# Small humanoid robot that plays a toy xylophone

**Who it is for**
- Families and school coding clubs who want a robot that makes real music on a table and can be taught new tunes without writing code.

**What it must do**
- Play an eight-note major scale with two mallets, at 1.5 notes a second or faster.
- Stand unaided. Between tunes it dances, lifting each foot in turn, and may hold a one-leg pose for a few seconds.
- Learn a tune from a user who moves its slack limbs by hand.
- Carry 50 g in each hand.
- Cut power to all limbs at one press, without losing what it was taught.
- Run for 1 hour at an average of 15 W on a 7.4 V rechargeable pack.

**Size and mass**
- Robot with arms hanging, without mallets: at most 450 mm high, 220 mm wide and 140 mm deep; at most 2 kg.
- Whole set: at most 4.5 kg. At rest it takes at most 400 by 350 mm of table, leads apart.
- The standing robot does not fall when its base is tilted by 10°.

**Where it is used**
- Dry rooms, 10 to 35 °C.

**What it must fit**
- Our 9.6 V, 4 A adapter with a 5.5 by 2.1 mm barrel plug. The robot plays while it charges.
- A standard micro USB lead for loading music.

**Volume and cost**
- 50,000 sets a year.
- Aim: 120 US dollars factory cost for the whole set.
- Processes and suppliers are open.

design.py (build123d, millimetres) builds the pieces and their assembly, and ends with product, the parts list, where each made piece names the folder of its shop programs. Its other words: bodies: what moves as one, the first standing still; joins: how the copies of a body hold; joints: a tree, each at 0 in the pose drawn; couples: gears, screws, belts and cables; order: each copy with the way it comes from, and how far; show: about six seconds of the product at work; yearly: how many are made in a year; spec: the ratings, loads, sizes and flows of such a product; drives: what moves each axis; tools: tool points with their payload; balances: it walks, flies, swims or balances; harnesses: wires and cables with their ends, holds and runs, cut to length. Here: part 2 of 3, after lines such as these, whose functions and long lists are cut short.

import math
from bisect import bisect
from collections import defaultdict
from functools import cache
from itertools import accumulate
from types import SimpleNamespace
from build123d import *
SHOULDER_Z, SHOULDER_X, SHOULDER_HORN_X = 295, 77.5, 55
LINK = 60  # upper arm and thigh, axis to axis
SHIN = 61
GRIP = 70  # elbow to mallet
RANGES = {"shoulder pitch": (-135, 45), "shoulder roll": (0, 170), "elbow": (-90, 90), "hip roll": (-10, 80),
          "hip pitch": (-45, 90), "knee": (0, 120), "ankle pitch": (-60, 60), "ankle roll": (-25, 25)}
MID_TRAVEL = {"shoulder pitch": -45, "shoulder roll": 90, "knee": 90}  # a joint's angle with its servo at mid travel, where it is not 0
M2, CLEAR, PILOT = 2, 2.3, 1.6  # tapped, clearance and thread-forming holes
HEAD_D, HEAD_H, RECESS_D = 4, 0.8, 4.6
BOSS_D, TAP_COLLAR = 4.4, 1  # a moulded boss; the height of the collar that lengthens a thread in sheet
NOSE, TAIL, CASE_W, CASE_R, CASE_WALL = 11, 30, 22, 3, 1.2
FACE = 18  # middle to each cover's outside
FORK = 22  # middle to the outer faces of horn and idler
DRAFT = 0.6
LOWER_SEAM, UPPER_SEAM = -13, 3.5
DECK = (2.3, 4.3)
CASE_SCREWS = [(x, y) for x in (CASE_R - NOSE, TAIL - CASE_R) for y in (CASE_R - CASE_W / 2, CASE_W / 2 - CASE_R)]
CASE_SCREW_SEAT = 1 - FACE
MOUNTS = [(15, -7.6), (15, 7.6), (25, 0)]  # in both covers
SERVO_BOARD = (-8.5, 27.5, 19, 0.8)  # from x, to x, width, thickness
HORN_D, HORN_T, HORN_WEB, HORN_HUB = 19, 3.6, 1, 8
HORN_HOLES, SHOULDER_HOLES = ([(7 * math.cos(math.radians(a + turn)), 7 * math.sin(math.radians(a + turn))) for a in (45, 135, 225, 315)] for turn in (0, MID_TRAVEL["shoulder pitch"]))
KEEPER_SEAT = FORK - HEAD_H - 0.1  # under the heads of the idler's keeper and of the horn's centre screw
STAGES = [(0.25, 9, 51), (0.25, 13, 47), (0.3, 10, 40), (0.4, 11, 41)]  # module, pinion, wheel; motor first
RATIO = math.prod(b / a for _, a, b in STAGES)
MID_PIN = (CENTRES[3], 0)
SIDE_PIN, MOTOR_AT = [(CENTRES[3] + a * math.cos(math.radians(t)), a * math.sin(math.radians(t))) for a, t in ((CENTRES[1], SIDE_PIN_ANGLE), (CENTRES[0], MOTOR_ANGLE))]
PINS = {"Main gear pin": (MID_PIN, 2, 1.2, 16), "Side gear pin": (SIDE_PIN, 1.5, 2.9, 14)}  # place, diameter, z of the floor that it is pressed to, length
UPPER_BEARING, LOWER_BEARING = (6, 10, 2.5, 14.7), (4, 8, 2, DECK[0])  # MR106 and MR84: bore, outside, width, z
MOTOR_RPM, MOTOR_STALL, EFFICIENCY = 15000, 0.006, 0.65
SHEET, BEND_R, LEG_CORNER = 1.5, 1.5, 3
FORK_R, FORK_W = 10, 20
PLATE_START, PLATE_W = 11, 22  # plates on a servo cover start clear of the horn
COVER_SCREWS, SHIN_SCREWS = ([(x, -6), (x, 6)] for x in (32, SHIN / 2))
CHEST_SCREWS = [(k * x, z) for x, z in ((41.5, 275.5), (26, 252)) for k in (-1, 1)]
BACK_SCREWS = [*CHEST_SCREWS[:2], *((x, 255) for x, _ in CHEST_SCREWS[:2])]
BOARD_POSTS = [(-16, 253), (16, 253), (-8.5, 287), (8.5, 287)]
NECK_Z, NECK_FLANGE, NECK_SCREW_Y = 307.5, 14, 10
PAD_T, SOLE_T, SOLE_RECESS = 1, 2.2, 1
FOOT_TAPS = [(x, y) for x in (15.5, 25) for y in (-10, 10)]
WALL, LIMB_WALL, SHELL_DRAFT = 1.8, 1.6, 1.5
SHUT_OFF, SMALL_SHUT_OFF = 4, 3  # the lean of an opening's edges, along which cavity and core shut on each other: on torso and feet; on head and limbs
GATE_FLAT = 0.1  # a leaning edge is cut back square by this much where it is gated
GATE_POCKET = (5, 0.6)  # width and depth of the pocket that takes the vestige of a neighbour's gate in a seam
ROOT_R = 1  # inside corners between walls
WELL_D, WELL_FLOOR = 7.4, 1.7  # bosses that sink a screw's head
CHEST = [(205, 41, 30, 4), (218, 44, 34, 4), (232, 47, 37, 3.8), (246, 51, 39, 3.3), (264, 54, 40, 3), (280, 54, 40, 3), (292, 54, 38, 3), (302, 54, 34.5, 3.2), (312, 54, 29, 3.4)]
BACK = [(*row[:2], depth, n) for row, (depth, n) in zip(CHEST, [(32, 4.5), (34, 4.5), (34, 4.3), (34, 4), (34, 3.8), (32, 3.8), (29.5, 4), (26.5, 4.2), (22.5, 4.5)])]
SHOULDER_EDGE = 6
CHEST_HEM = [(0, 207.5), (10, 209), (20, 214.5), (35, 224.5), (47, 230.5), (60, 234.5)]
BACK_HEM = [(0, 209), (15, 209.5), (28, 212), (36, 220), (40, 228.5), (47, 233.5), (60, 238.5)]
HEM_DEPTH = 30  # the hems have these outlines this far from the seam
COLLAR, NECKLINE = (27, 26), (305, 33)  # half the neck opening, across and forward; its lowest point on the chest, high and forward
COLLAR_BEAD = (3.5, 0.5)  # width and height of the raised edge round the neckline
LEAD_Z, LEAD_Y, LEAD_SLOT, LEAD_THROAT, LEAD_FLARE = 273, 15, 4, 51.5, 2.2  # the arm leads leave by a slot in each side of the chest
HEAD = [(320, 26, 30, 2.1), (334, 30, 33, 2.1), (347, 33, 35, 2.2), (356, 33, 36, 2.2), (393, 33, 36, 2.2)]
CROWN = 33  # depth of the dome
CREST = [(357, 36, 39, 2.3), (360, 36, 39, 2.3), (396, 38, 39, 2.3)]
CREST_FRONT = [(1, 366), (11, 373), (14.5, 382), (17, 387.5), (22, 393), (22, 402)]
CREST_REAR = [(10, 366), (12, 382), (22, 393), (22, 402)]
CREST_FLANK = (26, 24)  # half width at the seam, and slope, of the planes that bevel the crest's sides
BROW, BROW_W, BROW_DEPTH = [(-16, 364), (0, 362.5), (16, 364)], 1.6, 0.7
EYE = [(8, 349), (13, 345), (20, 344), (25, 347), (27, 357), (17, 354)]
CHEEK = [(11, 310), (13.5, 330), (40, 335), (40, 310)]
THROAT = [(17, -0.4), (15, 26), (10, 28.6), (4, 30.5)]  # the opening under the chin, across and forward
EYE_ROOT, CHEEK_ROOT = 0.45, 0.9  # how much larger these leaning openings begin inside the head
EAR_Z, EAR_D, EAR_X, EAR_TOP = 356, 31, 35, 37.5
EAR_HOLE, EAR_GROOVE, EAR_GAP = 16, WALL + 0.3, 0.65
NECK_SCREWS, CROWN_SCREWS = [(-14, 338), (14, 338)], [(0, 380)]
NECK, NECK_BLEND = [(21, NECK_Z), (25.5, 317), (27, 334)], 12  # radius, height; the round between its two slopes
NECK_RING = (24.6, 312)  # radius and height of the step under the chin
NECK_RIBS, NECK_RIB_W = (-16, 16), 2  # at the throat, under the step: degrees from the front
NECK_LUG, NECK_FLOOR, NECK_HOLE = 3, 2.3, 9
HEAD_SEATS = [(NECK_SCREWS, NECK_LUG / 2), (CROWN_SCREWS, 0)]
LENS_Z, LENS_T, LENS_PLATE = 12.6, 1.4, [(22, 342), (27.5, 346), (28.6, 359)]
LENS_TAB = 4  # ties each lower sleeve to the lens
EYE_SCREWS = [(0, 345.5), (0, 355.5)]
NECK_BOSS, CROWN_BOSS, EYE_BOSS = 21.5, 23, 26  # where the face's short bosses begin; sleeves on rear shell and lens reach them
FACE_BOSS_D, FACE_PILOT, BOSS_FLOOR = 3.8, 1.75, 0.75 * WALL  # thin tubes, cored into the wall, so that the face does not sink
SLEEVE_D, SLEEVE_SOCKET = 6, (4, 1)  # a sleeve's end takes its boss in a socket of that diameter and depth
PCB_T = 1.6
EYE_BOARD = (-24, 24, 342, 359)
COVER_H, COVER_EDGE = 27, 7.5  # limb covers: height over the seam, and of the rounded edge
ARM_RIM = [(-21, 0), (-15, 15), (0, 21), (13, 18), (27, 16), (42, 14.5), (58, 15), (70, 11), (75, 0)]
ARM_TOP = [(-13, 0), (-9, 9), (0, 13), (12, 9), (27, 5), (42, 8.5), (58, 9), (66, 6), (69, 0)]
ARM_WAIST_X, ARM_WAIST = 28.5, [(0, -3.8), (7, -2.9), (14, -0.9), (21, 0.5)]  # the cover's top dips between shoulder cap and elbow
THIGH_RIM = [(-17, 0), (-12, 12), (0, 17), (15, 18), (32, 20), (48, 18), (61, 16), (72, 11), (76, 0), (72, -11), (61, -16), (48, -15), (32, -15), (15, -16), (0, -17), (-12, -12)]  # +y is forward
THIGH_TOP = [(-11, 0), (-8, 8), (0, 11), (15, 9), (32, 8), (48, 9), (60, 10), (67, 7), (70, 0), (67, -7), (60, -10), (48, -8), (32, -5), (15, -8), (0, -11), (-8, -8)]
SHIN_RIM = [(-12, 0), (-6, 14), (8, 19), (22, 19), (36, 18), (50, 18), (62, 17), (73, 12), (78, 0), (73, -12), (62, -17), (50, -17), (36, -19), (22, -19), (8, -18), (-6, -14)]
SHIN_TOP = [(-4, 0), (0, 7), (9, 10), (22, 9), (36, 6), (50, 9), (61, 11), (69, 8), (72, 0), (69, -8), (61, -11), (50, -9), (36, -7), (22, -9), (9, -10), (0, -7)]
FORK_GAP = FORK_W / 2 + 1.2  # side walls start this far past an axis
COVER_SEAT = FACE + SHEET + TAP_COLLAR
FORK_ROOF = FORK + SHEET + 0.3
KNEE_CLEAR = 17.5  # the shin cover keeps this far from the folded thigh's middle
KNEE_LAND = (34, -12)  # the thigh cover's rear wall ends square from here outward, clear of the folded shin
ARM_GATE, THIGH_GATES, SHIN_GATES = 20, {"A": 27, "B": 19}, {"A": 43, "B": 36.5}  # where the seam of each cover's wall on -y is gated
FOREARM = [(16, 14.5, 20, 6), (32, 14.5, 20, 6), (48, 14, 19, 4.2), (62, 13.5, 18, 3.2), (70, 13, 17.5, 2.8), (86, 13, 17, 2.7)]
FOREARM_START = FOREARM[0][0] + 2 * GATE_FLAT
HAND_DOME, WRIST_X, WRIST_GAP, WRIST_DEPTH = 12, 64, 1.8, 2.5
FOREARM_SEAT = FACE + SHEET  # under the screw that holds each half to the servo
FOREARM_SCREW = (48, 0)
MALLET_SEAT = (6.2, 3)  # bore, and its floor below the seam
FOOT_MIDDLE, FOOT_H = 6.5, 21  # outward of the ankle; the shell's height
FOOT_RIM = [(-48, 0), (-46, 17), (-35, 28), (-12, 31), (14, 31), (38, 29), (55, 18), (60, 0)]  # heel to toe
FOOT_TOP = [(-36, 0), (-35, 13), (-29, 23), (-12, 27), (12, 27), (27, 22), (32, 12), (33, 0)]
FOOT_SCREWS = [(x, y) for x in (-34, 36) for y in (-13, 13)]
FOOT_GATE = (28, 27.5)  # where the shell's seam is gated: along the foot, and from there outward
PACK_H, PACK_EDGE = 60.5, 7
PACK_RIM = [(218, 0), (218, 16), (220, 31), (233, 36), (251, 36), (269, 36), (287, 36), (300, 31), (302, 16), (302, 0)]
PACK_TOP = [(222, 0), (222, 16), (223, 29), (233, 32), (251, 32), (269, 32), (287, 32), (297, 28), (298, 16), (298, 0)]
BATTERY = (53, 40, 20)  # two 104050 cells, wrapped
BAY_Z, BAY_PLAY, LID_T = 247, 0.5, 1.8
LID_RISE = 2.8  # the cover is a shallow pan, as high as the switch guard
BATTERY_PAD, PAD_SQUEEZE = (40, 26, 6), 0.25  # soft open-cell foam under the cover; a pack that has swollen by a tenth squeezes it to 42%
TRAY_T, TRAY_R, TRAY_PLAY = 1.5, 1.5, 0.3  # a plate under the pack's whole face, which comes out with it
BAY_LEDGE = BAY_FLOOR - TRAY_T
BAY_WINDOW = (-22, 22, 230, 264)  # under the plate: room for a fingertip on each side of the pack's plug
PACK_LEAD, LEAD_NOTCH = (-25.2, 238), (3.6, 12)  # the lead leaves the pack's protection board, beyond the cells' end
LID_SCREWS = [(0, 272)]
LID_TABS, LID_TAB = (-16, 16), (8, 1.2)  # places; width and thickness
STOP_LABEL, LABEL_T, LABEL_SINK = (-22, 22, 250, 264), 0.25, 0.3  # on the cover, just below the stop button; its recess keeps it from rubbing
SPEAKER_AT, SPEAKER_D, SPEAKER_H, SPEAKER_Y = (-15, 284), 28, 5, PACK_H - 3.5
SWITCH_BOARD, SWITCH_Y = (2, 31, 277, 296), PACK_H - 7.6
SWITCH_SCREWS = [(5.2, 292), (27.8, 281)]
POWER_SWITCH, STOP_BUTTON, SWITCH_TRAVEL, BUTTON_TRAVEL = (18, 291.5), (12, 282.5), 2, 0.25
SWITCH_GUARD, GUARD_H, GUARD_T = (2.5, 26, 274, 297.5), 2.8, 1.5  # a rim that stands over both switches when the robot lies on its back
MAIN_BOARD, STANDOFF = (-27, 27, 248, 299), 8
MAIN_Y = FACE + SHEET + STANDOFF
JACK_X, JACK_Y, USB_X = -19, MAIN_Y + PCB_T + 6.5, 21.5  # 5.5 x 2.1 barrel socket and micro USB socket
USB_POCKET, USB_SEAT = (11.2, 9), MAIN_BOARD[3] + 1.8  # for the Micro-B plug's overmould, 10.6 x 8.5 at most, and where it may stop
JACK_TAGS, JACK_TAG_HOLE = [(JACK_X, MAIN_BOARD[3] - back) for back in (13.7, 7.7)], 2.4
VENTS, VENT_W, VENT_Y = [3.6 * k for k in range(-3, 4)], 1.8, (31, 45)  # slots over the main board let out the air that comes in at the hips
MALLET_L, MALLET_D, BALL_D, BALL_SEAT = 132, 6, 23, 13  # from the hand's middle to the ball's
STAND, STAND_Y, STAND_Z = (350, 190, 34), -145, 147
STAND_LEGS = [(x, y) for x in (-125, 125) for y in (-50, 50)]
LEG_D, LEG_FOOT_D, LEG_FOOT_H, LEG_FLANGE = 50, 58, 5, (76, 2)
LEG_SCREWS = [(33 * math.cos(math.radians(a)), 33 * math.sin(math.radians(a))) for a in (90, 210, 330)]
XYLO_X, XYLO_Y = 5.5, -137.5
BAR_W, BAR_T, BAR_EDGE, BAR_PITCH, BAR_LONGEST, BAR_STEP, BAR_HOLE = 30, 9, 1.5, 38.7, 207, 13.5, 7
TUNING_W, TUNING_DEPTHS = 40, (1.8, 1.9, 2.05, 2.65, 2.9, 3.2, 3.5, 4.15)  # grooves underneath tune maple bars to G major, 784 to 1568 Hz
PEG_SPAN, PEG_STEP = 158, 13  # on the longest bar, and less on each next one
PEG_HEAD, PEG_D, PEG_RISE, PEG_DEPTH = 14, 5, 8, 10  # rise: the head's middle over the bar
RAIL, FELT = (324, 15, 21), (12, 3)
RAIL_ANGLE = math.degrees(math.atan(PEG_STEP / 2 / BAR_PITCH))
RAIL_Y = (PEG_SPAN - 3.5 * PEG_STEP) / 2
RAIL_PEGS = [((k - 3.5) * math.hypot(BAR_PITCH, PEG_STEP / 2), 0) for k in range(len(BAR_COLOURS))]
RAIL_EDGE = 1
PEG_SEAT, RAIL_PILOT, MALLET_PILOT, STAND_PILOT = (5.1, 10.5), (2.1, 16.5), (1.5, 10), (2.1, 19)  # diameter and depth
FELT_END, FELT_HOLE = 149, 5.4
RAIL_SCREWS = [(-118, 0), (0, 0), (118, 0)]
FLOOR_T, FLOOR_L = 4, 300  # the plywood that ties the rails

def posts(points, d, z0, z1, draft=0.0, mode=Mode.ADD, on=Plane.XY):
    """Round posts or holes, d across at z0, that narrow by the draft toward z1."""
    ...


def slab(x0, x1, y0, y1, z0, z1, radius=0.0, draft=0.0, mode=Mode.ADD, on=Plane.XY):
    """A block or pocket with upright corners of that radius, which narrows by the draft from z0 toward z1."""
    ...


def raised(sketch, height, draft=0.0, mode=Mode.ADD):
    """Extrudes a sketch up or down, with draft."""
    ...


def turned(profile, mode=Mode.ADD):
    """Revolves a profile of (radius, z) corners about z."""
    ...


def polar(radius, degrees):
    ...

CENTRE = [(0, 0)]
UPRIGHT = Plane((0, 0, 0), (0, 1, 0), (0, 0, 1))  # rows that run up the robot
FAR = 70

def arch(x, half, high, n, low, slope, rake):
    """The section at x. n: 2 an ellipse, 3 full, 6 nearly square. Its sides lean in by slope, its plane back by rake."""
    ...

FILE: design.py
def even(rows, count):
    """Rows at even steps, on curves that pass through the given ones and never overshoot them."""
    steps = [math.hypot(b[0] - a[0], max(abs(b[1] - a[1]), abs(b[2] - a[2]))) for a, b in zip(rows, rows[1:])]
    rates = [[(v - u) / h for u, v in zip(a, b)] for a, b, h in zip(rows, rows[1:], steps)]
    slopes = [rates[0], *([2 * p * q / (p + q) if p * q > 0 else 0 for p, q in zip(a, b)] for a, b in zip(rates, rates[1:])), rates[-1]]
    out = []
    for i in range(count):
        s, k = i * sum(steps) / (count - 1), 0
        while k < len(steps) - 1 and s > steps[k]:
            s, k = s - steps[k], k + 1
        t, h = s / steps[k], steps[k]
        out.append([(1 + 2 * t) * (1 - t) ** 2 * a + t * (1 - t) ** 2 * h * p + t * t * (3 - 2 * t) * b + t * t * (t - 1) * h * q for a, b, p, q in zip(rows[k], rows[k + 1], slopes[k], slopes[k + 1])])
    return out


def hull(rows, end, wall=0.0, at=UPRIGHT, count=24):
    """A half body through rows, open at the first and closed at the last by end: (depth, "dome" or "flat"). With wall: the room inside it."""
    if wall:
        near = [(rows[max(k - 1, 0)], rows[min(k + 1, len(rows) - 1)]) for k in range(len(rows))]
        rows = [(r[0], *(r[i] - wall * math.hypot(1, (b[i] - a[i]) / (b[0] - a[0])) for i in (1, 2)), r[3]) for r, (a, b) in zip(rows, near)]
        rows[0] = (rows[0][0] - 1, *rows[0][1:])
    (x, half, high, n), depth = rows[-1], end[0] - wall
    taper = (rows[-2][2] - high) / (x - rows[-2][0])
    closing = [(x - back, half * f, high * f, n) if end[1] == "dome" else (x - back, half - depth * (1 - f), high - depth * (1 - f) + taper * back, n)
               for f in (1, 0.99, 0.97, 0.93, 0.87, 0.8, 0.7, 0.6, 0.5, 0.4, 0.3, 0.2, 0.14) for back in [wall + depth * (1 - math.sqrt(1 - f * f))]]
    rows = even([*rows[:-1], *closing], count)
    near = [(rows[max(k - 1, 0)], rows[min(k + 1, count - 1)]) for k in range(count)]
    slope = math.tan(math.radians(SHELL_DRAFT))
    sections = [arch(*r, -bool(wall), slope * min(math.hypot(1, (b[1] - a[1]) / (b[0] - a[0])), 4), slope * k / count) for k, (r, (a, b)) in enumerate(zip(rows, near))]
    surface = Shell.make_loft([at * section for section in sections]).face()
    *seams, last, first = surface.edges().sort_by(lambda edge: (edge @ 0.5).Z)
    chords = [Edge.make_line(edge @ 0, edge @ 1) for edge in (first, last)]
    return Solid(Shell([surface, Face(Wire([first, chords[0]])), Face(Wire([last, chords[1]])), Face(Wire(seams + chords))])).fix()


def both_halves(half):
    return [*half, *((x, -y) for x, y in half[-2:0:-1])]


def ring(points, z=0.0):
    return Wire([Edge.make_spline([Vector(x, y, z) for x, y in points], periodic=True, parameters=list(range(len(points) + 1)))])


def drawn_in(points, by):
    """A clockwise outline, made smaller all round."""
    along = [Vector(*points[(k + 1) % len(points)]) - Vector(*points[k - 1]) for k in range(len(points))]
    return [(x + by * t.Y / t.length, y - by * t.X / t.length) for (x, y), t in zip(points, along)]


def pillow(rim, top, height, edge, wall=0.0, at=Plane.XY):
    """A cover that rises with draft from the outline rim and rounds over to the flat outline top. With wall: the room inside it."""
    side, slope = height - edge, math.tan(math.radians(1))
    top, waist = drawn_in(top, wall / 5), drawn_in(rim, wall + side * slope)
    turns = [math.radians(a) for a in range(0, 85, 12)]
    crown = [ring([(x + (u - x) * f, y + (v - y) * f) for (x, y), (u, v) in zip(waist, top)], side + (edge - wall) * math.sin(t) / math.sin(turns[-1]))
             for t in turns for f in [(1 - math.cos(t) + 0.04 * t) / (1 - math.cos(turns[-1]) + 0.04 * turns[-1])]]
    foot = ring(drawn_in(rim, wall), -bool(wall))
    faces = [Face(foot), Face(crown[-1]), *Shell.make_loft([foot, crown[0]], ruled=True).faces(), *Shell.make_loft(crown).faces()]
    return at.location * Solid(Shell(faces)).fix()


def across(half):
    """An outline that is symmetric about x = 0, from its right half."""
    return [*half, *((-x, y) for x, y in half[::-1] if x)]


def inward(points, by):
    """The corners of a polygon, anticlockwise, with each side moved in."""
    corners = [complex(*p) for p in points]
    if sum((a.conjugate() * b).imag for a, b in zip(corners, [*corners[1:], corners[0]])) < 0:
        corners.reverse()
    normals = [1j * (b - a) / abs(b - a) for a, b in zip(corners, [*corners[1:], corners[0]])]
    moved = [p + by * (m + n) / (1 + (m * n.conjugate()).real) for p, m, n in zip(corners, [normals[-1], *normals], normals)]
    return [(p.real, p.imag) for p in moved]


def prism(points, z0, z1, draft=0.0, radius=0.0, inset=0.0, mode=Mode.ADD, on=Plane.XY):
    """An outline with rounded corners, from z0 to z1 and narrowing by the draft."""
    ends = []
    for z in (z0, z1):
        with BuildSketch(on.offset(z)) as plan:
            Polygon(*inward(points, inset + abs(z - z0) * math.tan(math.radians(draft))), align=None)
            if radius:
                fillet(plan.vertices(), radius)
        ends.append(plan.sketch)
    if draft:
        loft(ends, ruled=True, mode=mode)
    else:
        raised(ends[0], z1 - z0, mode=mode)


def lean(height):
    """How far an opening's edge leans over that height."""
    return height * math.tan(math.radians(SHUT_OFF))


def wells(points, seat):
    """Sinks screws from the outside, down to a floor that bears at z = seat."""
    posts(points, RECESS_D, seat + WELL_FLOOR, FAR, -DRAFT, Mode.SUBTRACT)
    posts(points, CLEAR, seat - 0.5, seat + WELL_FLOOR, mode=Mode.SUBTRACT)


def bosses(points, d, seat):
    """Leaves bosses standing in a room, from its roof down to z = seat."""
    posts(points, d, seat or -2, FAR, -DRAFT, Mode.SUBTRACT)


def pilots(points, seat, depth):
    posts(points, PILOT + 0.1, seat - 0.5, seat + depth, DRAFT)


def sleeves(points, root, boss, waist):
    """Spacers that run from z = root to the face's bosses at z = boss, and go over their ends. Their bores widen both ways from z = waist."""
    (d, depth), way = SLEEVE_SOCKET, math.copysign(1, boss - root)
    mouth = boss + way * depth
    with BuildPart() as spacers:
        posts(points, SLEEVE_D, mouth, root, -DRAFT)
        posts(points, d, boss, mouth, -8, Mode.SUBTRACT)
        for end in (root, boss):
            if end != waist:
                posts(points, CLEAR, waist, end, -DRAFT, Mode.SUBTRACT)
    return spacers.part


def hollowed(skin, room):
    """A shell is its skin, which the cavity forms, less its room, which the core forms."""
    with BuildPart() as shell:
        add(skin)
        add(room, mode=Mode.SUBTRACT)
    return shell.part


def mirrored(shape):
    with BuildPart() as other:
        mirror(shape, Plane.XZ)
    return other.part


# ======== Torso: x across, y up, z out of the chest or the back ========

TORSO_END = (SHOULDER_EDGE, "flat")


def torso_openings(hem):
    """Adds to a room what is open at the hips, the neck and the shoulder horns."""
    outline, ends = [*((-x, y) for x, y in hem[:0:-1]), *hem, (hem[-1][0], 150), (-hem[-1][0], 150)], []
    steps = [0, *accumulate(math.dist(a, b) for a, b in zip(outline, outline[1:-2]))]
    for z in (-1, FAR):
        *curve, right, left = drawn_in(outline, lean(z - HEM_DEPTH))
        with BuildSketch(Plane.XY.offset(z)) as low:
            with BuildLine():
                add(Edge.make_spline([Vector(p) for p in curve], parameters=steps))
                Polyline(curve[-1], right, left, curve[0])
            make_face()
        ends.append(low.sketch)
    loft(ends, ruled=True)
    slab(-FAR, FAR, 150, hem[0][1] + GATE_FLAT, -1, HEM_DEPTH + 3.5)
    with BuildSketch(Plane.XZ.offset(-CHEST[-2][0] - 0.5)) as neck:
        Ellipse(*COLLAR)
    extrude(neck.sketch, -15)
    posts([(SHOULDER_Z, 0)], HORN_D + 2, -FAR, FAR, on=Plane.YZ)


def neckline(margin=0.0):
    (low, forward), ends = NECKLINE, []
    for z in (8 + margin, FAR):
        with BuildSketch(Plane.XY.offset(z)) as scooped:
            with Locations((0, low + 15.5)):
                Ellipse(*(half + margin - lean(z - forward) for half in (COLLAR[0] - 3.5, 15.5)))
        ends.append(scooped.sketch)
    loft(ends, ruled=True)


def lead_slots():
    """Adds to a room a slot in each side, with a bell mouth, so that the lead bends over no edge."""
    top, sections = LEAD_Y + 2, []
    outline = [(LEAD_Z + u, v) for u, v in across([(LEAD_SLOT / 2 + lean(top + 3), -3), (LEAD_SLOT / 2, top)])]
    for x, flare in sorted(across([(LEAD_THROAT, 0), (SHOULDER_HORN_X, LEAD_FLARE), (FAR, LEAD_FLARE)])):
        with BuildSketch(Plane.YZ.offset(x)) as section:
            Polygon(*inward(outline, -flare), align=None)
            fillet(section.vertices(), 1.8 + flare)
        sections.append(section.sketch)
    loft(sections, ruled=True)


@cache
def chest_forms():
    with BuildPart() as bead:
        neckline(COLLAR_BEAD[0])
        add(hull(CHEST, TORSO_END, -COLLAR_BEAD[1], count=36), mode=Mode.INTERSECT)
    with BuildPart() as skin:
        add(hull(CHEST, TORSO_END, count=36))
        add(bead.part)
        wells(CHEST_SCREWS, FACE + SHEET)
    with BuildPart() as room:
        add(hull(CHEST, TORSO_END, WALL, count=36))
        bosses(CHEST_SCREWS, WELL_D, FACE + SHEET)
        torso_openings(CHEST_HEM)
        neckline()
        lead_slots()
    return skin.part, room.part


def make_chest():
    return hollowed(*chest_forms())


def bay_outline(margin):
    return -BATTERY[0] / 2 - margin, BATTERY[0] / 2 + margin, BAY_Z - BATTERY[1] / 2 - margin, BAY_Z + BATTERY[1] / 2 + margin


def lead_notch():
    (x, y), (deep, wide) = PACK_LEAD, LEAD_NOTCH
    return x - deep, x + deep / 2, y - wide / 2, y + wide / 2


def tray_outline():
    (left, right, low, high), (_, inner, below, above) = bay_outline(BAY_PLAY - TRAY_PLAY), lead_notch()
    return [(x, y - BAY_Z) for x, y in ((left, low), (right, low), (right, high), (left, high), (left, above), (inner, above), (inner, below), (left, below))]


def lid_outline():
    _, right, low, high = bay_outline(BAY_PLAY + 1.5)
    return across([(right, low), (right, high), (4.5, high), (4, LID_SCREWS[0][1] + 4)])


@cache
def back_forms():
    ledge, roof, lid_edge, (wide, deep) = PACK_H - LID_T, PACK_H - WALL, lid_outline()[0][0], GATE_POCKET
    grille = [(SPEAKER_AT[0] + x, SPEAKER_AT[1] + y) for r, count in ((0, 1), (4.5, 6), (9, 12)) for x, y in (polar(r, k * 360 / count) for k in range(count))]
    with BuildPart() as skin:
        add(hull(BACK, TORSO_END, count=36))
        add(pillow(both_halves(PACK_RIM), both_halves(PACK_TOP), PACK_H - 15, PACK_EDGE, at=UPRIGHT.offset(15)))
        fillet([edge for edge in skin.edges() if 15 < (edge @ 0.5).Z < PACK_H - 15 and (edge @ 0.5).Y > BACK_HEM[0][1]], ROOT_R)  # the backpack's root
        slab(*SWITCH_GUARD, PACK_H - 0.5, PACK_H + GUARD_H, 5, 2)
        slab(*(v + k * GUARD_T for v, k in zip(SWITCH_GUARD, (1, -1, 1, -1))), PACK_H, FAR, 5 - GUARD_T, -2, Mode.SUBTRACT)
        slab(*bay_outline(BAY_PLAY), BAY_LEDGE, FAR, 2, -DRAFT, Mode.SUBTRACT)
        prism(lid_outline(), ledge, FAR, radius=1.5, inset=-0.15, mode=Mode.SUBTRACT)
        slab(lid_edge - 1, lid_edge + deep, BAY_Z - wide / 2, BAY_Z + wide / 2, ledge, FAR, 0.4, mode=Mode.SUBTRACT)  # for the cover's gate
        wells(BACK_SCREWS, FACE + SHEET)
        posts(LID_SCREWS, PILOT, ledge, ledge - 7, mode=Mode.SUBTRACT)
        posts(grille, 2.4, roof - 1, FAR, mode=Mode.SUBTRACT)
        posts([STOP_BUTTON], 4.2, roof - 1, FAR, mode=Mode.SUBTRACT)
        slab(POWER_SWITCH[0] - 2.6, POWER_SWITCH[0] + 2.6, POWER_SWITCH[1] - 1.5, POWER_SWITCH[1] + 1.5, roof - 1, FAR, 0.5, mode=Mode.SUBTRACT)
    with BuildPart() as room:
        add(hull(BACK, TORSO_END, WALL, count=36))
        add(pillow(both_halves(PACK_RIM), both_halves(PACK_TOP), PACK_H - 15, PACK_EDGE, WALL, UPRIGHT.offset(15)))
        posts([SPEAKER_AT], SPEAKER_D, SPEAKER_Y, FAR, mode=Mode.SUBTRACT)  # the loudspeaker's seat
        posts([SPEAKER_AT], SPEAKER_D - 2.2, SPEAKER_Y, roof)
        slab(*bay_outline(BAY_PLAY + LIMB_WALL), BAY_LEDGE - LIMB_WALL, FAR, 3.6, -DRAFT, Mode.SUBTRACT)
        prism(lid_outline(), ledge - 1.5, FAR, radius=2, inset=-1.4, mode=Mode.SUBTRACT)
        slab(*BAY_WINDOW, BAY_LEDGE + 0.5, BAY_LEDGE - 3, 2, -SHUT_OFF)
        slab(PACK_LEAD[0] - LEAD_NOTCH[0], 0, *lead_notch()[2:], BAY_LEDGE + 0.5, BAY_LEDGE - 3, 1, -SHUT_OFF)
        for x in LID_TABS:  # slots in the bay's wall for the cover's tabs
            slab(x - LID_TAB[0] / 2 - 0.2, x + LID_TAB[0] / 2 + 0.2, bay_outline(BAY_PLAY + 3.5)[2], bay_outline(BAY_PLAY)[2], ledge + 0.1, BAY_LEDGE - 3, draft=-SHUT_OFF)
        bosses(BACK_SCREWS, WELL_D, FACE + SHEET)
        bosses(LID_SCREWS, BOSS_D, ledge - 5)
        bosses(SWITCH_SCREWS, BOSS_D, SWITCH_Y)
        pilots(SWITCH_SCREWS, SWITCH_Y, 5.5)
        torso_openings(BACK_HEM)
    return skin.part, room.part


@cache
def back_ports():
    """The charging and data ports and the vents in the backpack's top, which a slide forms."""
    usb, (wide, high) = MAIN_Y + PCB_T + 1.4, (size / 2 for size in USB_POCKET)
    with BuildPart() as ports:
        posts([(JACK_X, JACK_Y)], 7, 1 - MAIN_BOARD[3], -400, -1, on=Plane.XZ)
        slab(USB_X - 4.4, USB_X + 4.4, usb - 1.9, usb + 1.9, 1 - MAIN_BOARD[3], -USB_SEAT, 1, -1, on=Plane.XZ)
        slab(USB_X - wide, USB_X + wide, usb - high, usb + high, -USB_SEAT, -400, 1.5, -1, on=Plane.XZ)
        for x in VENTS:
            slab(x - VENT_W / 2, x + VENT_W / 2, *VENT_Y, 1 - MAIN_BOARD[3], -340, 0.6, -1, on=Plane.XZ)
    return ports.part


def make_back():
    with BuildPart() as back:
        add(hollowed(*back_forms()))
        add(back_ports(), mode=Mode.SUBTRACT)
    return back.part


def make_battery_cover():
    low, (wide, thick), ledge = lid_outline()[0][1], LID_TAB, PACK_H - LID_T
    crown = PACK_H + LID_RISE
    with BuildPart() as lid:
        prism(lid_outline(), ledge, PACK_H, 2, 1.5)
        slab(*bay_outline(BAY_PLAY + 1.3), PACK_H, crown, 2, 2)
        fillet(lid.edges().group_by(Axis.Z)[-1], 1.5)
        slab(*bay_outline(0), ledge, crown - LID_T, 1.5, 5, Mode.SUBTRACT)
        for x in LID_TABS:
            slab(x - wide / 2, x + wide / 2, low - thick, low + thick, ledge - thick, ledge)
        posts(LID_SCREWS, RECESS_D, PACK_H - HEAD_H, PACK_H, mode=Mode.SUBTRACT)
        posts(LID_SCREWS, CLEAR, PACK_H - LID_T, PACK_H, mode=Mode.SUBTRACT)
        for k in range(3):  # thumb grip
            slab(-8, 8, low + 4 + 3 * k, low + 5.4 + 3 * k, crown - 0.4, crown, 0.6, mode=Mode.SUBTRACT)
        slab(*(v + k * 0.3 for v, k in zip(STOP_LABEL, (-1, 1, -1, 1))), crown - LABEL_SINK, crown, 1.5, mode=Mode.SUBTRACT)
    return lid.part


def make_stop_label():
    """Its print, which is left out, reads: hold the backpack, then press stop."""
    with BuildPart() as label:
        slab(*STOP_LABEL, 0, LABEL_T, 1.2)
    return label.part


def make_battery_pad():
    long, wide, thick = BATTERY_PAD
    with BuildPart() as pad:
        slab(-long / 2, long / 2, -wide / 2, wide / 2, 0, thick, 3)
    return pad.part


def make_battery_tray():
    with BuildPart() as tray:
        with BuildSketch() as plan:
            Polygon(*tray_outline(), align=None)
            fillet(plan.vertices(), TRAY_R)
        extrude(amount=TRAY_T)
    return tray.part


def make_board(outline, holes):
    with BuildPart() as board:
        slab(*outline, 0, PCB_T)
        posts(holes, 2.2, 0, PCB_T, mode=Mode.SUBTRACT)
    return board.part


def make_main_board():
    with BuildPart() as board:
        add(make_board(MAIN_BOARD, BOARD_POSTS))
        posts(JACK_TAGS, JACK_TAG_HOLE, 0, PCB_T, mode=Mode.SUBTRACT)
    return board.part


def make_switch_board():
    return make_board(SWITCH_BOARD, SWITCH_SCREWS)


def make_eye_board():
    return make_board(EYE_BOARD, EYE_SCREWS)


# ======== Head, in the torso's frames ========

HEAD_END = (CROWN, "dome")
BOTH_EYES = [[(k * x, y) for x, y in EYE] for k in (1, -1)]


def helmet(crest_outline, wall=0.0):
    """Half the head with its crest and ear rings, or with wall the room inside them."""
    brow = HEAD[-1][2] - wall
    with BuildPart() as crest:
        add(hull(CREST, HEAD_END, wall, count=16))
        prism(across(crest_outline), -2, 45, 1, inset=wall, mode=Mode.INTERSECT)
        slab(wall - CREST_FLANK[0], CREST_FLANK[0] - wall, HEAD[0][0], CREST[-1][0] + FAR, -3, 45, draft=CREST_FLANK[1], mode=Mode.INTERSECT)
        prism([(355, brow - 12), (367, brow - 1), (376, brow + 4), (376, FAR), (355, FAR)], -FAR, FAR, mode=Mode.SUBTRACT, on=Plane.YZ)  # the facet under its tip
    with BuildPart() as ears:
        for k in (1, -1):
            posts([(EAR_Z, 0)], EAR_D - 2 * wall, k * (EAR_X + 0.5), k * 20, -8, on=Plane.YZ)
        slab(wall - EAR_X, EAR_X - wall, EAR_Z - EAR_D, EAR_Z + EAR_D, -2, EAR_D, draft=DRAFT, mode=Mode.INTERSECT)
    with BuildPart() as half:
        add(hull(HEAD, HEAD_END, wall))
        add(crest.part)
        add(ears.part)
        split(bisect_by=Plane.XY.offset(-0.5 * bool(wall)))
    return half.part


@cache
def face_forms():
    with BuildPart() as crease:
        with BuildSketch(Plane.XY.offset(25)):
            with BuildLine(mode=Mode.PRIVATE):
                line = ThreePointArc(*BROW)
            SlotArc(line, BROW_W)
        extrude(amount=20)
        add(hull(HEAD, HEAD_END, BROW_DEPTH), mode=Mode.SUBTRACT)
    with BuildPart() as skin:
        add(helmet(CREST_FRONT))
        add(crease.part, mode=Mode.SUBTRACT)
    seats = (NECK_SCREWS, NECK_BOSS), (CROWN_SCREWS, CROWN_BOSS), (EYE_SCREWS, EYE_BOSS)
    with BuildPart() as cores:
        for points, seat in seats:
            posts(points, FACE_PILOT, seat - 0.5, seat + 20, DRAFT)
        add(helmet(CREST_FRONT, BOSS_FLOOR), mode=Mode.INTERSECT)
    with BuildPart() as room:
        add(helmet(CREST_FRONT, WALL))
        for points, seat in seats:
            bosses(points, FACE_BOSS_D, seat)
        add(cores.part)
        for k, eye in zip((1, -1), BOTH_EYES):
            prism(eye, LENS_Z + LENS_T, 40, SMALL_SHUT_OFF, 1.2, -EYE_ROOT)
            prism([(k * x, y) for x, y in CHEEK], -0.4, 40, SMALL_SHUT_OFF, 2, -CHEEK_ROOT)
        prism(across(THROAT), -HEAD[0][0], FAR - HEAD[0][0], on=Plane.XZ)
        posts([(EAR_Z, 0)], EAR_HOLE, -FAR, FAR, on=Plane.YZ)
    return skin.part, room.part


def make_face_shell():
    return hollowed(*face_forms())


@cache
def skull_forms():
    with BuildPart() as skin:
        add(helmet(CREST_REAR))
        for points, seat in HEAD_SEATS:
            wells(points, seat)
        posts(CROWN_SCREWS, CLEAR, -CROWN_BOSS / 2, WELL_FLOOR, -DRAFT, Mode.SUBTRACT)
    with BuildPart() as room:
        add(helmet(CREST_REAR, WALL))
        for points, seat in HEAD_SEATS:
            bosses(points, WELL_D, seat)
        posts([(EAR_Z, 0)], EAR_HOLE, -FAR, FAR, on=Plane.YZ)
        prism([(300, -0.4), (334, -0.4), (330, 22), (321, 33), (300, 33)], -FAR, FAR, on=Plane.YZ)  # the nape falls from the cheeks
    return skin.part, room.part


def crown_sleeve():
    return sleeves(CROWN_SCREWS, 0, -CROWN_BOSS, -CROWN_BOSS / 2)


def make_rear_head_shell():
    with BuildPart() as shell:
        add(hollowed(*skull_forms()))
        add(crown_sleeve())
    return shell.part


@cache
def lens_forms():
    with BuildPart() as skin:
        for eye in BOTH_EYES:
            prism(eye, LENS_Z + LENS_T, 40, SMALL_SHUT_OFF, 1.1, 0.1 - EYE_ROOT)
        add(hull(HEAD, HEAD_END), mode=Mode.INTERSECT)
        prism(across(LENS_PLATE), LENS_Z, LENS_Z + LENS_T, 2, 1)
        for x, y in NECK_SCREWS:
            slab(x - LENS_TAB / 2, x + LENS_TAB / 2, y + CLEAR / 2 + 0.3, LENS_PLATE[0][1] + 1, LENS_Z, LENS_Z + LENS_T, draft=2)
        posts(EYE_SCREWS, CLEAR, LENS_Z, FAR, mode=Mode.SUBTRACT)
        add(sleeves(EYE_SCREWS, LENS_Z + LENS_T, EYE_BOSS, LENS_Z + LENS_T))
        add(sleeves(NECK_SCREWS, LENS_Z, NECK_BOSS, LENS_Z))
    with BuildPart() as room:
        for eye in BOTH_EYES:
            prism(eye, LENS_Z - 1, 40, SMALL_SHUT_OFF, 0.8, 1.3 - EYE_ROOT)
        add(hull(HEAD, HEAD_END, 1.4), mode=Mode.INTERSECT)
    return skin.part, room.part


def lens_feet():
    """The lower sleeves go on behind the lens, and bear on the neck's lugs."""
    with BuildPart() as feet:
        posts(NECK_SCREWS, SLEEVE_D, LENS_Z, NECK_LUG / 2, DRAFT)
        posts(NECK_SCREWS, CLEAR, LENS_Z, NECK_LUG / 2, -DRAFT, Mode.SUBTRACT)
    return feet.part


def make_eye_lens():
    with BuildPart() as lens:
        add(hollowed(*lens_forms()))
        add(lens_feet())
    return lens.part


def make_ear_cap():
    """Its groove is caught between the two head shells; its rim stands clear of the rear shell's gate."""
    stem, rim, high = EAR_HOLE / 2 - 0.1, EAR_D / 2 - 2, EAR_TOP - EAR_X
    with BuildPart() as cap:
        turned([(0, high), (rim - 4, high - 0.1), (rim - 1, high - 0.6), (rim - 0.1, 1.2), (rim, EAR_GAP), (stem + 1.8, EAR_GAP - 0.1), (stem + 0.8, 0), (stem, 0),
                (stem, -EAR_GROOVE), (stem + 1.2, -EAR_GROOVE), (stem + 1.2, -EAR_GROOVE - 1.2), (stem - 1.4, -EAR_GROOVE - 1.2), (stem - 1.6, high - WALL), (0, high - WALL)])
    return cap.part


def make_neck():
    """A dark cup that shows at the cheeks, with two lugs on which the head shells are clamped."""
    (low_r, low), (mid_r, mid), (top_r, top) = NECK
    x, z = NECK_SCREWS[1]
    root, floor = NECK_LUG / 2 + (z - low) * math.tan(math.radians(DRAFT)), low + NECK_FLOOR
    with BuildPart() as lug:
        prism([(7, low + 1), (low_r - 0.5, low + 1), (mid_r - 1.3, mid + 0.3), (top_r - 1.4, top), (x + 4, z + 3.6), (x - 4, z + 3.6)], -3, 3, on=Plane.XZ)
        slab(0, 40, -root, root, low, z + 4, draft=DRAFT, mode=Mode.INTERSECT)
    with BuildPart() as room:
        with BuildSketch(Plane.XZ) as hollow:
            Polygon((0, floor), (low_r - 0.7, floor), (mid_r - WALL, mid + 0.5), (top_r - WALL, top), (0, top), align=None)
            fillet(hollow.vertices().filter_by_position(Axis.Y, mid - 1, mid + 1), NECK_BLEND)
            fillet(hollow.vertices().group_by(Axis.Y)[0].sort_by(Axis.X)[-1], 2 * ROOT_R)
        revolve(axis=Axis.Z)
        with PolarLocations(0, 2):
            add(lug.part, mode=Mode.SUBTRACT)
        fillet(room.edges(Select.NEW).filter_by_position(Axis.Z, low, top - 1), ROOT_R)  # the lugs' roots
    with BuildPart() as neck:
        with BuildSketch(Plane.XZ) as cup:
            Polygon((0, low), *NECK, (0, top), align=None)
            fillet(cup.vertices().filter_by_position(Axis.Y, mid - 1, mid + 1), NECK_BLEND)
        revolve(axis=Axis.Z)
        turned([(NECK_RING[0] - 2, NECK_RING[1]), NECK_RING, (mid_r - 0.5, mid), (mid_r - 1, mid)])
        for angle in NECK_RIBS:
            prism([(low_r - 0.5, low), (NECK_RING[0] - 1, low), (NECK_RING[0] - 0.1, NECK_RING[1]), (NECK_RING[0] - 2, NECK_RING[1])], -NECK_RIB_W / 2, NECK_RIB_W / 2, on=Plane.XZ.rotated((0, 0, angle - 90)))
        with PolarLocations(0, 2):
            add(lug.part)
        add(room.part, mode=Mode.SUBTRACT)
        posts(NECK_SCREWS, CLEAR, -5, 5, mode=Mode.SUBTRACT, on=Plane.XZ)
        posts(CENTRE, NECK_HOLE, low, low + NECK_FLOOR, mode=Mode.SUBTRACT)
        posts([(0, k * NECK_SCREW_Y) for k in (1, -1)], CLEAR, low, low + NECK_FLOOR, mode=Mode.SUBTRACT)
    return neck.part


# ======== Limb covers, in the frame of the servo that they cover ========

def scoop(line, height):
    """Takes away all above a smooth line of (x, z), whose z counts from that height."""
    with BuildSketch(Plane.XZ) as above:
        with BuildLine():
            edge = Spline(*((x, height + z) for x, z in line))
            Polyline(edge @ 1, (line[-1][0], FAR), (line[0][0], FAR), edge @ 0)
        make_face()
    extrude(above.sketch, FAR, both=True, mode=Mode.SUBTRACT)


def limb_forms(rim, top, screws_at, notches, pocket, waist=()):
    """notches: (outline, height) of what the next links sweep. pocket: x and side of the opposite cover's gate."""
    (x, side), (wide, deep) = pocket, GATE_POCKET
    with BuildPart() as skin:
        add(pillow(rim, top, COVER_H, COVER_EDGE))
        if waist:
            scoop(waist, COVER_H)
        wells(screws_at, COVER_SEAT)
    with BuildPart() as room:
        add(pillow(rim, top, COVER_H, COVER_EDGE, LIMB_WALL))
        if waist:
            scoop(waist, COVER_H - LIMB_WALL)
        bosses(screws_at, WELL_D, COVER_SEAT)
        for outline, height in notches:
            prism(outline, height, -2, -SMALL_SHUT_OFF, inset=0.45)
        slab(x - wide / 2, x + wide / 2, *sorted((0, side * FAR)), deep, -1, draft=-SMALL_SHUT_OFF)
    return skin.part, room.part

def beyond(x, k):
    return [(x, -40), (x + k * FAR, -40), (x + k * FAR, 40), (x, 40)]


@cache
def upper_arm_forms():
    return limb_forms(both_halves(ARM_RIM), both_halves(ARM_TOP), COVER_SCREWS,
                      [(beyond(FORK_W / 2 + LEAD_SLOT, -1), FORK_ROOF), (beyond(LINK - FOREARM[0][1] - 1.2, 1), FOREARM[0][2] + 1.5)], (ARM_GATE, 1),
                      sorted((ARM_WAIST_X + x, z) for x, z in across(ARM_WAIST)))


def make_upper_arm_cover():
    return hollowed(*upper_arm_forms())


@cache
def thigh_forms(opposite):
    knee = [(LINK - 10, 40), (LINK - 10, -5), KNEE_LAND, (KNEE_LAND[0], -40), (LINK + 40, -40), (LINK + 40, 40)]
    return limb_forms(THIGH_RIM, THIGH_TOP, COVER_SCREWS, [(beyond(FORK_GAP + 0.4, -1), COVER_H + 1), (knee, FORK - 0.7)], (THIGH_GATES[opposite], -1))


def make_thigh_cover_a():
    return hollowed(*thigh_forms(opposite="B"))


def make_thigh_cover_b():
    return mirrored(hollowed(*thigh_forms(opposite="A")))


@cache
def shin_forms(opposite):
    fold = math.radians(180 - RANGES["knee"][1])
    rear, front = ((KNEE_CLEAR / math.sin(fold) - y / math.tan(fold), y) for y in (-21, 40))
    knee = [(rear[0], -40), rear, front, (-30, 40), (-30, -40)]
    ankle = [(SHIN - 7, 40), (SHIN - 16, -40), (SHIN + 40, -40), (SHIN + 40, 40)]
    return limb_forms(SHIN_RIM, SHIN_TOP, SHIN_SCREWS, [(knee, COVER_H + 1), (ankle, FORK_ROOF)], (SHIN_GATES[opposite], -1))


def make_shin_cover_a():
    return hollowed(*shin_forms(opposite="B"))


def make_shin_cover_b():
    return mirrored(hollowed(*shin_forms(opposite="A")))


@cache
def forearm_forms(lower):
    """Forearm and hand in one, with a groove at the wrist. The lower half holds the mallet."""
    def body(wall=0.0):
        return hull(FOREARM, (HAND_DOME, "dome"), wall, Plane.XY)

    def wrist(wall):
        with BuildPart() as groove:
            slab(WRIST_X - WRIST_GAP / 2 - wall, WRIST_X + WRIST_GAP / 2 + wall, -20, 20, -0.5, 25, draft=-DRAFT)
            add(body(WRIST_DEPTH + wall), mode=Mode.SUBTRACT)
        return groove.part

    (bore, floor), (_, half, high, _) = MALLET_SEAT, FOREARM[0]
    with BuildPart() as skin:
        add(body())
        add(wrist(0), mode=Mode.SUBTRACT)
        posts(MOUNTS[2:], RECESS_D, FOREARM_SEAT, FAR, mode=Mode.SUBTRACT)
        posts(MOUNTS[2:], CLEAR, FACE - 1, FAR, mode=Mode.SUBTRACT)
        if lower:
            posts([(GRIP, 0)], bore, floor, FAR, -0.5, Mode.SUBTRACT)
            posts([(GRIP, 0)], CLEAR, 1, floor, mode=Mode.SUBTRACT)
        else:
            wells([FOREARM_SCREW], 0)
    with BuildPart() as room:
        add(body(LIMB_WALL))
        add(wrist(1.2), mode=Mode.SUBTRACT)
        for x in (19, 25):  # ribs that hug the servo
            slab(x - 0.6, x + 0.6, -20, 20, -2, 25, draft=-0.5, mode=Mode.SUBTRACT)
        posts(MOUNTS[2:], WELL_D, FACE, FAR, mode=Mode.SUBTRACT)
        slab(0, TAIL + 0.5, -CASE_W / 2 - 0.15, CASE_W / 2 + 0.15, -1.5, FACE, draft=0.5)
        bosses([FOREARM_SCREW], BOSS_D if lower else WELL_D, 0)
        if lower:
            pilots([FOREARM_SCREW], 0, 9)
            bosses([(GRIP, 0)], bore + 2.8, floor - WELL_FLOOR)
        prism(beyond(FOREARM_START + 1, -1), -2, 25, SMALL_SHUT_OFF)
        prism(across([(half, high - 5), (half - 2, high - 1.5), (half - 5, high + 0.5)]), PLATE_START, FOREARM_START, on=Plane.YZ)  # the gate's flat
    return skin.part, room.part


def make_upper_forearm_shell():
    return hollowed(*forearm_forms(False))


def make_lower_forearm_shell():
    return hollowed(*forearm_forms(True))


# ======== Left foot: x forward, y outward, about the sole's middle line ========

SOLE_TAPS = [(y, x - FOOT_MIDDLE) for x, y in FOOT_TAPS]


@cache
def foot_forms():
    rim, top = both_halves(FOOT_RIM), both_halves(FOOT_TOP)
    wide, narrow = FORK + SHEET + HEAD_H + 1.2, FACE + SHEET + HEAD_H + 0.6
    with BuildPart() as room:
        add(pillow(rim, top, FOOT_H, FOOT_H - 6, WALL))
        bosses(FOOT_SCREWS, BOSS_D, 0)
        pilots(FOOT_SCREWS, 0, 9)
        prism(across([(wide, -45), (wide, 15.5 - FOOT_MIDDLE), (narrow, 19 - FOOT_MIDDLE), (narrow, TAIL + 1 - FOOT_MIDDLE)]), FOOT_H + 1, -2, -SHUT_OFF, 1.5, 0.3)
    return pillow(rim, top, FOOT_H, FOOT_H - 6), room.part


@cache
def make_left_foot_shell():
    return hollowed(*foot_forms())


def make_right_foot_shell():
    return mirrored(make_left_foot_shell())


def make_left_sole():
    (x, y), (wide, deep) = FOOT_GATE, GATE_POCKET
    with BuildPart() as sole:
        extrude(Face(ring(both_halves(FOOT_RIM))), SOLE_T, dir=(0, 0, -1))
        posts(FOOT_SCREWS + SOLE_TAPS, CLEAR, -SOLE_T, 0, mode=Mode.SUBTRACT)
        posts(FOOT_SCREWS + SOLE_TAPS, RECESS_D, -SOLE_T, SOLE_RECESS - SOLE_T, mode=Mode.SUBTRACT)
        slab(x - wide / 2, x + wide / 2, y, FAR, 0, -deep, 1, SHUT_OFF, Mode.SUBTRACT)
    return sole.part


def make_right_sole():
    return mirrored(make_left_sole())


def make_sole_pad():
    with BuildPart() as pad:
        extrude(Face(ring(drawn_in(both_halves(FOOT_RIM), 1.5))), PAD_T, dir=(0, 0, 1))
        posts(FOOT_SCREWS + SOLE_TAPS, RECESS_D + 1, 0, PAD_T, mode=Mode.SUBTRACT)  # the screws come out with the pad on
    return pad.part


# ======== Bought electrical parts ========

def make_battery():
    with BuildPart() as pack:
        Box(*BATTERY, align=(Align.CENTER, Align.CENTER, Align.MIN))
        fillet(pack.edges(), 2.5)
    return pack.part


def make_loudspeaker():
    rim = SPEAKER_D / 2
    with BuildPart() as speaker:
        turned([(0, -1.2), (4.5, -2.2), (rim - 2, -0.6), (rim - 2, 0), (rim, 0), (rim, -1.2), (rim - 3, -3), (6.5, -3), (6.5, -SPEAKER_H), (0, -SPEAKER_H)])
    return speaker.part


def make_power_switch():
    # The legs of both switches, which are soldered through the board, are left out
    with BuildPart() as switch:
        slab(-4.3, 4.3, -2.2, 2.2, 0, 4.7)
        slab(-1 - SWITCH_TRAVEL / 2, 1 + SWITCH_TRAVEL / 2, -1.03, 1.03, 2, 4.7, mode=Mode.SUBTRACT)
    return switch.part


def make_power_slider():
    with BuildPart() as slider:
        slab(SWITCH_TRAVEL / 2 - 1, SWITCH_TRAVEL / 2 + 1, -1, 1, 2, 9.7)
    return slider.part


def make_stop_switch():
    with BuildPart() as switch:
        slab(-3, 3, -3, 3, 0, 3.6, 0.3)
        posts(CENTRE, 3.56, 1.5, 3.6, mode=Mode.SUBTRACT)
    return switch.part


def make_stop_button():
    with BuildPart() as button:
        posts(CENTRE, 3.5, 1.5 + BUTTON_TRAVEL, 9.5)
        chamfer(button.edges().sort_by(Axis.Z)[-1], 0.3)
    return button.part


def make_standoff():
    with BuildPart() as standoff:
        with BuildSketch():
            RegularPolygon(1.75, 6, major_radius=False)
        extrude(amount=STANDOFF)
        posts(CENTRE, M2, 0, -3)
        posts(CENTRE, M2, STANDOFF, STANDOFF - 5, mode=Mode.SUBTRACT)
    return standoff.part


PLUG_L = 24


def make_dc_socket():
    """For the 5.5 x 2.1 barrel plug. It stands on the board, z = 0, with its mouth at y = 0."""
    axis = [(0, JACK_Y - MAIN_Y - PCB_T)]
    with BuildPart() as socket:
        slab(-4.5, 4.5, -3.5, 0, 0, 11)
        slab(-4.5, 4.5, -14.2, -3.5, 0, axis[0][1])
        posts(axis, 8, 3.5, 14.2, on=Plane.XZ)
        posts(axis, 6.3, 0, 9, mode=Mode.SUBTRACT, on=Plane.XZ)
        posts(axis, 2.1, 1.5, 9, on=Plane.XZ)  # the 2 mm pin with the plug's spring on it
        for _, y in JACK_TAGS:  # the unused third tag is left out
            slab(-1.1, 1.1, y - MAIN_BOARD[3] - 0.15, y - MAIN_BOARD[3] + 0.15, -3, 0)
    return socket.part


def make_adapter_plug():
    """The 5.5 x 2.1 barrel plug; z = 0 lies at the socket's mouth."""
    with BuildPart() as plug:
        turned([(0, 0), (1.05, 0), (1.05, -9), (2.75, -9), (2.75, 3.5), (4.5, 3.5), (4.5, 16), (2.8, 19), (2, PLUG_L), (0, PLUG_L)])
    return plug.part


# ======== Props ========

SHAFT_L = MALLET_L - MALLET_SEAT[1] + BALL_SEAT - BALL_D / 2


def make_mallet_shaft():
    with BuildPart() as shaft:
        posts(CENTRE, MALLET_D, 0, SHAFT_L)
        posts(CENTRE, MALLET_PILOT[0], 0, MALLET_PILOT[1], mode=Mode.SUBTRACT)
    return shaft.part


def make_mallet_ball():
    with BuildPart() as ball:
        Sphere(BALL_D / 2)
        posts(CENTRE, MALLET_D + 0.1, BALL_D / 2, BALL_D / 2 - BALL_SEAT, mode=Mode.SUBTRACT)
    return ball.part


def bar_holes(k):
    return [(0, way * (PEG_SPAN - k * PEG_STEP) / 2) for way in (-1, 1)]


def make_bar(k):
    with BuildPart() as bar:
        with BuildSketch(Plane.XZ):
            RectangleRounded(BAR_W, BAR_T, BAR_EDGE, align=(Align.CENTER, Align.MIN))
        extrude(amount=(BAR_LONGEST - k * BAR_STEP) / 2, both=True)
        slab(-BAR_W, BAR_W, -TUNING_W / 2, TUNING_W / 2, 0, TUNING_DEPTHS[k], mode=Mode.SUBTRACT)
        posts(bar_holes(k), BAR_HOLE, 0, BAR_T, mode=Mode.SUBTRACT)
    return bar.part


PEG_L = PEG_RISE + BAR_T + FELT[1] + PEG_DEPTH


def make_peg():
    with BuildPart() as peg:
        Sphere(PEG_HEAD / 2)
        posts(CENTRE, PEG_D, 0, -PEG_L)
    return peg.part


def make_rail():
    length, width, height = RAIL
    with BuildPart() as rail:
        with BuildSketch(Plane.YZ):
            RectangleRounded(width, height, RAIL_EDGE, align=(Align.CENTER, Align.MIN))
        extrude(amount=length / 2, both=True)
        posts(RAIL_PEGS, PEG_SEAT[0], height, height - PEG_SEAT[1], mode=Mode.SUBTRACT)
        posts(RAIL_SCREWS, RAIL_PILOT[0], 0, RAIL_PILOT[1], mode=Mode.SUBTRACT)
    return rail.part


def make_felt_strip():
    with BuildPart() as felt:
        slab(-FELT_END, FELT_END, -FELT[0] / 2, FELT[0] / 2, 0, FELT[1], 2)
        posts(RAIL_PEGS, FELT_HOLE, 0, FELT[1], mode=Mode.SUBTRACT)
    return felt.part


def floor_outline():
    half = [(x, RAIL_Y - x * math.tan(math.radians(RAIL_ANGLE)) + RAIL[1] / 2 - 0.5) for x in (-FLOOR_L / 2, FLOOR_L / 2)]
    return [*half, *((x, -y) for x, y in half[::-1])]


RAIL_PLACES = [Pos(0, k * RAIL_Y) * Rot(0, 0, -k * RAIL_ANGLE) for k in (1, -1)]
FLOOR_SCREWS = [tuple((place * Pos(*at)).position)[:2] for place in RAIL_PLACES for at in RAIL_SCREWS]
FLOOR_R, FLOOR_PLAY = 9, 0.3


def make_xylophone_floor():
    with BuildPart() as floor:
        prism(floor_outline(), -FLOOR_T, 0, radius=FLOOR_R)
        posts(FLOOR_SCREWS, 3.2, -FLOOR_T, 0, mode=Mode.SUBTRACT)
        posts(FLOOR_SCREWS, 6, -FLOOR_T, 1.5 - FLOOR_T, 45, Mode.SUBTRACT)
    return floor.part


STAND_PILOTS = [(x + u, y + v) for x, y in STAND_LEGS for u, v in LEG_SCREWS]


def recess_outline():
    return [(x + XYLO_X, y + XYLO_Y - STAND_Y) for x, y in floor_outline()]


def make_stand_top():
    """Its recess keeps the xylophone where the tune was taught."""
    with BuildPart() as top:
        Box(*STAND, align=(Align.CENTER, Align.CENTER, Align.MAX))
        prism(recess_outline(), -FLOOR_T, 0, radius=FLOOR_R + FLOOR_PLAY, inset=-FLOOR_PLAY, mode=Mode.SUBTRACT)
        posts(STAND_PILOTS, STAND_PILOT[0], -STAND[2], STAND_PILOT[1] - STAND[2], mode=Mode.SUBTRACT)
    return top.part


LEG_H = STAND_Z - STAND[2]


def make_stand_leg():
    tube, bell, (flange, plate) = LEG_D / 2, LEG_FOOT_D / 2, LEG_FLANGE
    with BuildPart() as leg:
        turned([(tube - 1, LEG_FOOT_H), (bell, LEG_FOOT_H), (bell, LEG_FOOT_H + 1.5), (bell - 1.5, LEG_FOOT_H + 3.5), (tube, LEG_FOOT_H + 5),
                (tube, LEG_H - plate), (flange / 2, LEG_H - plate), (flange / 2, LEG_H), (tube - 1, LEG_H)])
        posts(LEG_SCREWS, 3.3, LEG_H - plate, LEG_H, mode=Mode.SUBTRACT)
        posts(LEG_SCREWS, 6, LEG_H - plate, LEG_H - plate + 1.5, 45, Mode.SUBTRACT)
    return leg.part


def make_stand_foot():
    with BuildPart() as foot:
        posts(CENTRE, LEG_FOOT_D, 0, LEG_FOOT_H)
        fillet(foot.edges().sort_by(Axis.Z)[0], 1.5)
        posts(CENTRE, LEG_D - 2, LEG_FOOT_H, LEG_FOOT_H + 12)
        posts(CENTRE, LEG_D - 7, 3, LEG_FOOT_H + 12, mode=Mode.SUBTRACT)
    return foot.part


def make_wood_screw():
    with BuildPart() as screw:
        turned([(0, -20), (1.5, -16.4), (1.5, -1.5), (3, 0), (0, 0)])
    return screw.part


# ======== Putting it together: each copy's place, body and step ========

places, bodies = defaultdict(list), defaultdict(list, torso=[])
joins, joints, gear_joints, hand_joints, couples, drives = [], [], [], [], [], []
X, Y, Z = Vector(1, 0, 0), Vector(0, 1, 0), Vector(0, 0, 1)
HOME, OVER = Location(), Rot(180, 0, 0)
BOTH_FACES = (HOME, OVER)


def frame(origin, x, z):
    return Plane(origin, x, z).location


def point(place, *at):
    return [round(v, 4) for v in (place * Pos(*at)).position]


def way(place, direction):
    return [round(v, 6) for v in (place * Pos(direction)).position - place.position]


def copy(piece, place, body):
    places[piece].append(place)
    bodies[body].append(f"{piece}-{len(places[piece])}")
    return bodies[body][-1]


def put(names, place, direction, travel):
    return {"put": [names] if isinstance(names, str) else names, "from": way(place, direction), "travel": travel}


def screws(piece, place, points, z, body, travel=12):
    """A step that drives screws down the z of place, their heads bearing at z."""
    return put([copy(piece, place * Pos(x, y, z), body) for x, y in points], place, Z, travel)


def group(name, steps, place, direction, travel):
    return [{"group": name, "steps": steps}, put("@" + name, place, direction, travel)]


def servo(side, axis_name, place, parent, child, axis, angle=0, case_on_child=False, idler=True):
    """One joint: the servo's copies, its gear train and its drive. angle is the joint's value in the pose."""
    name = f"{side} {axis_name}"
    fixed, driven = (child, parent) if case_on_child else (parent, child)
    sense = round(Vector(axis).dot(Vector(way(place, Z)))) * (-1 if case_on_child else 1)
    low, high = RANGES[axis_name]
    joints.append({"name": name, "type": "hinge", "on": parent, "moves": child, "at": point(place, 0, 0, 0), "axis": list(axis), "range": [low - angle, high - angle]})

    turn = sense * (angle - MID_TRAVEL.get(axis_name, 0))
    horn_place = place * Rot(0, 0, turn)
    case, top, bottom = (copy(piece, place, fixed) for piece in ("Servo case", "Servo top", "Servo bottom"))
    board = copy("Servo board", place * Pos(0, 0, LOWER_SEAM - SERVO_BOARD[3]), fixed)
    motor = copy("Motor", place * Pos(*MOTOR_AT), fixed)
    pot = [copy("Potentiometer", place, fixed), copy("Potentiometer rotor", horn_place, driven)]
    pins = [copy(pin, place * Pos(*at, floor), fixed) for pin, (at, _, floor, _) in PINS.items()]
    upper, lower = ([copy(f"{which} bearing {ring} ring", place * Pos(0, 0, size[3]), body) for ring, body in (("outer", fixed), ("inner", driven))]
                    for which, size in (("Upper", UPPER_BEARING), ("Lower", LOWER_BEARING)))
    output, horn = copy("Output gear", horn_place, driven), copy("Horn", horn_place, driven)

    gears, leader, centre, factor = [output], name, (0, 0), sense
    for piece, at, (_, small, large) in zip(("Third gear", "Second gear", "First gear", "Motor pinion"), (MID_PIN, SIDE_PIN, MID_PIN, MOTOR_AT), STAGES[::-1]):
        line = math.degrees(math.atan2(at[1] - centre[1], at[0] - centre[0]))
        turn = (line + 180 + 180 / small - (turn - line) * large / small) % 360
        spindle = f"{name} {piece.lower()}"
        gears.append(copy(piece, place * Pos(*at) * Rot(0, 0, turn), spindle))
        gear_joints.append({"name": spindle, "type": "hinge", "on": fixed, "moves": spindle, "at": point(place, *at, DECK[1]), "axis": way(place, Z)})
        couples.append({"follows": spindle, "drive": leader, "ratio": -factor * large / small, "between": [gears[-1], gears[-2]]})
        leader, centre, factor = spindle, at, 1
    _, third, second, first, motor_pinion = gears
    rotor = copy("Motor rotor", place * Pos(*MOTOR_AT), leader)

    peak = round(MOTOR_STALL * RATIO * EFFICIENCY, 2)  # at stall; the speed is that without load, and a third of the peak is taken as rated
    drives.append({"joint": name, "by": [motor, rotor], "rated": round(peak / 3, 2), "peak": peak, "speed": round(6 * MOTOR_RPM / RATIO), "brake": False})
    joins.extend([a, b, "press"] for a, b in ((motor_pinion, rotor), (pins[0], case), (pins[1], case), (lower[0], case), (upper[0], top), (lower[1], output), (upper[1], output), (pot[1], output)))
    joins.extend([[motor, case, "glue"], [motor, board, "solder"], [pot[0], board, "solder"]])
    steps = [{"put": [case]},
             *group(f"{name} motor", [{"put": [motor, rotor]}, put(motor_pinion, place, Z, 5)], place, -Z, 22),
             put(lower, place, Z, 6), put(pins, place, Z, 8),
             *(put(gear, place, Z, 18) for gear in (first, second, output, third)),
             put(upper, place, Z, 10), put(top, place, Z, 20),
             put(pot, place, -Z, 22), put(board, place, -Z, 10), put(bottom, place, -Z, 8),
             screws("Case screw", place * OVER, CASE_SCREWS, -CASE_SCREW_SEAT, fixed, 30),
             put(horn, place, Z, 6), screws("Centre screw", horn_place, CENTRE, KEEPER_SEAT, driven, 7)]
    if idler:
        steps += [put(copy("Idler", place * Rot(0, 0, sense * angle), driven), place, -Z, 6), screws("Keeper screw", place * OVER, CENTRE, KEEPER_SEAT, fixed)]
    return SimpleNamespace(name=name, place=place, horn_place=horn_place, fixed=fixed, driven=driven, steps=steps, board=board, top=top, idler=idler)


def bring(unit, direction=X, travel=45):
    """The steps that build a servo aside and bring it in, from a direction of its own frame."""
    return group(f"{unit.name} servo", unit.steps, unit.place, direction, travel)


def horn_screws(unit):
    steps = [screws("Horn screw", unit.horn_place, HORN_HOLES, FORK + SHEET, unit.driven, 7)]
    if unit.idler:
        steps.append(screws("Idler screw", unit.horn_place * OVER, HORN_HOLES, FORK + SHEET, unit.driven, 7))
    return steps


def plates(piece, unit, faces=BOTH_FACES):
    """A plate, dowelled and screwed on each cover of a servo."""
    steps = []
    for face in faces:
        steps += [put(copy(piece, unit.place * face, unit.fixed), unit.place * face, Z, 10), screws("Mounting screw", unit.place * face, MOUNTS, FACE + SHEET, unit.fixed)]
    return steps
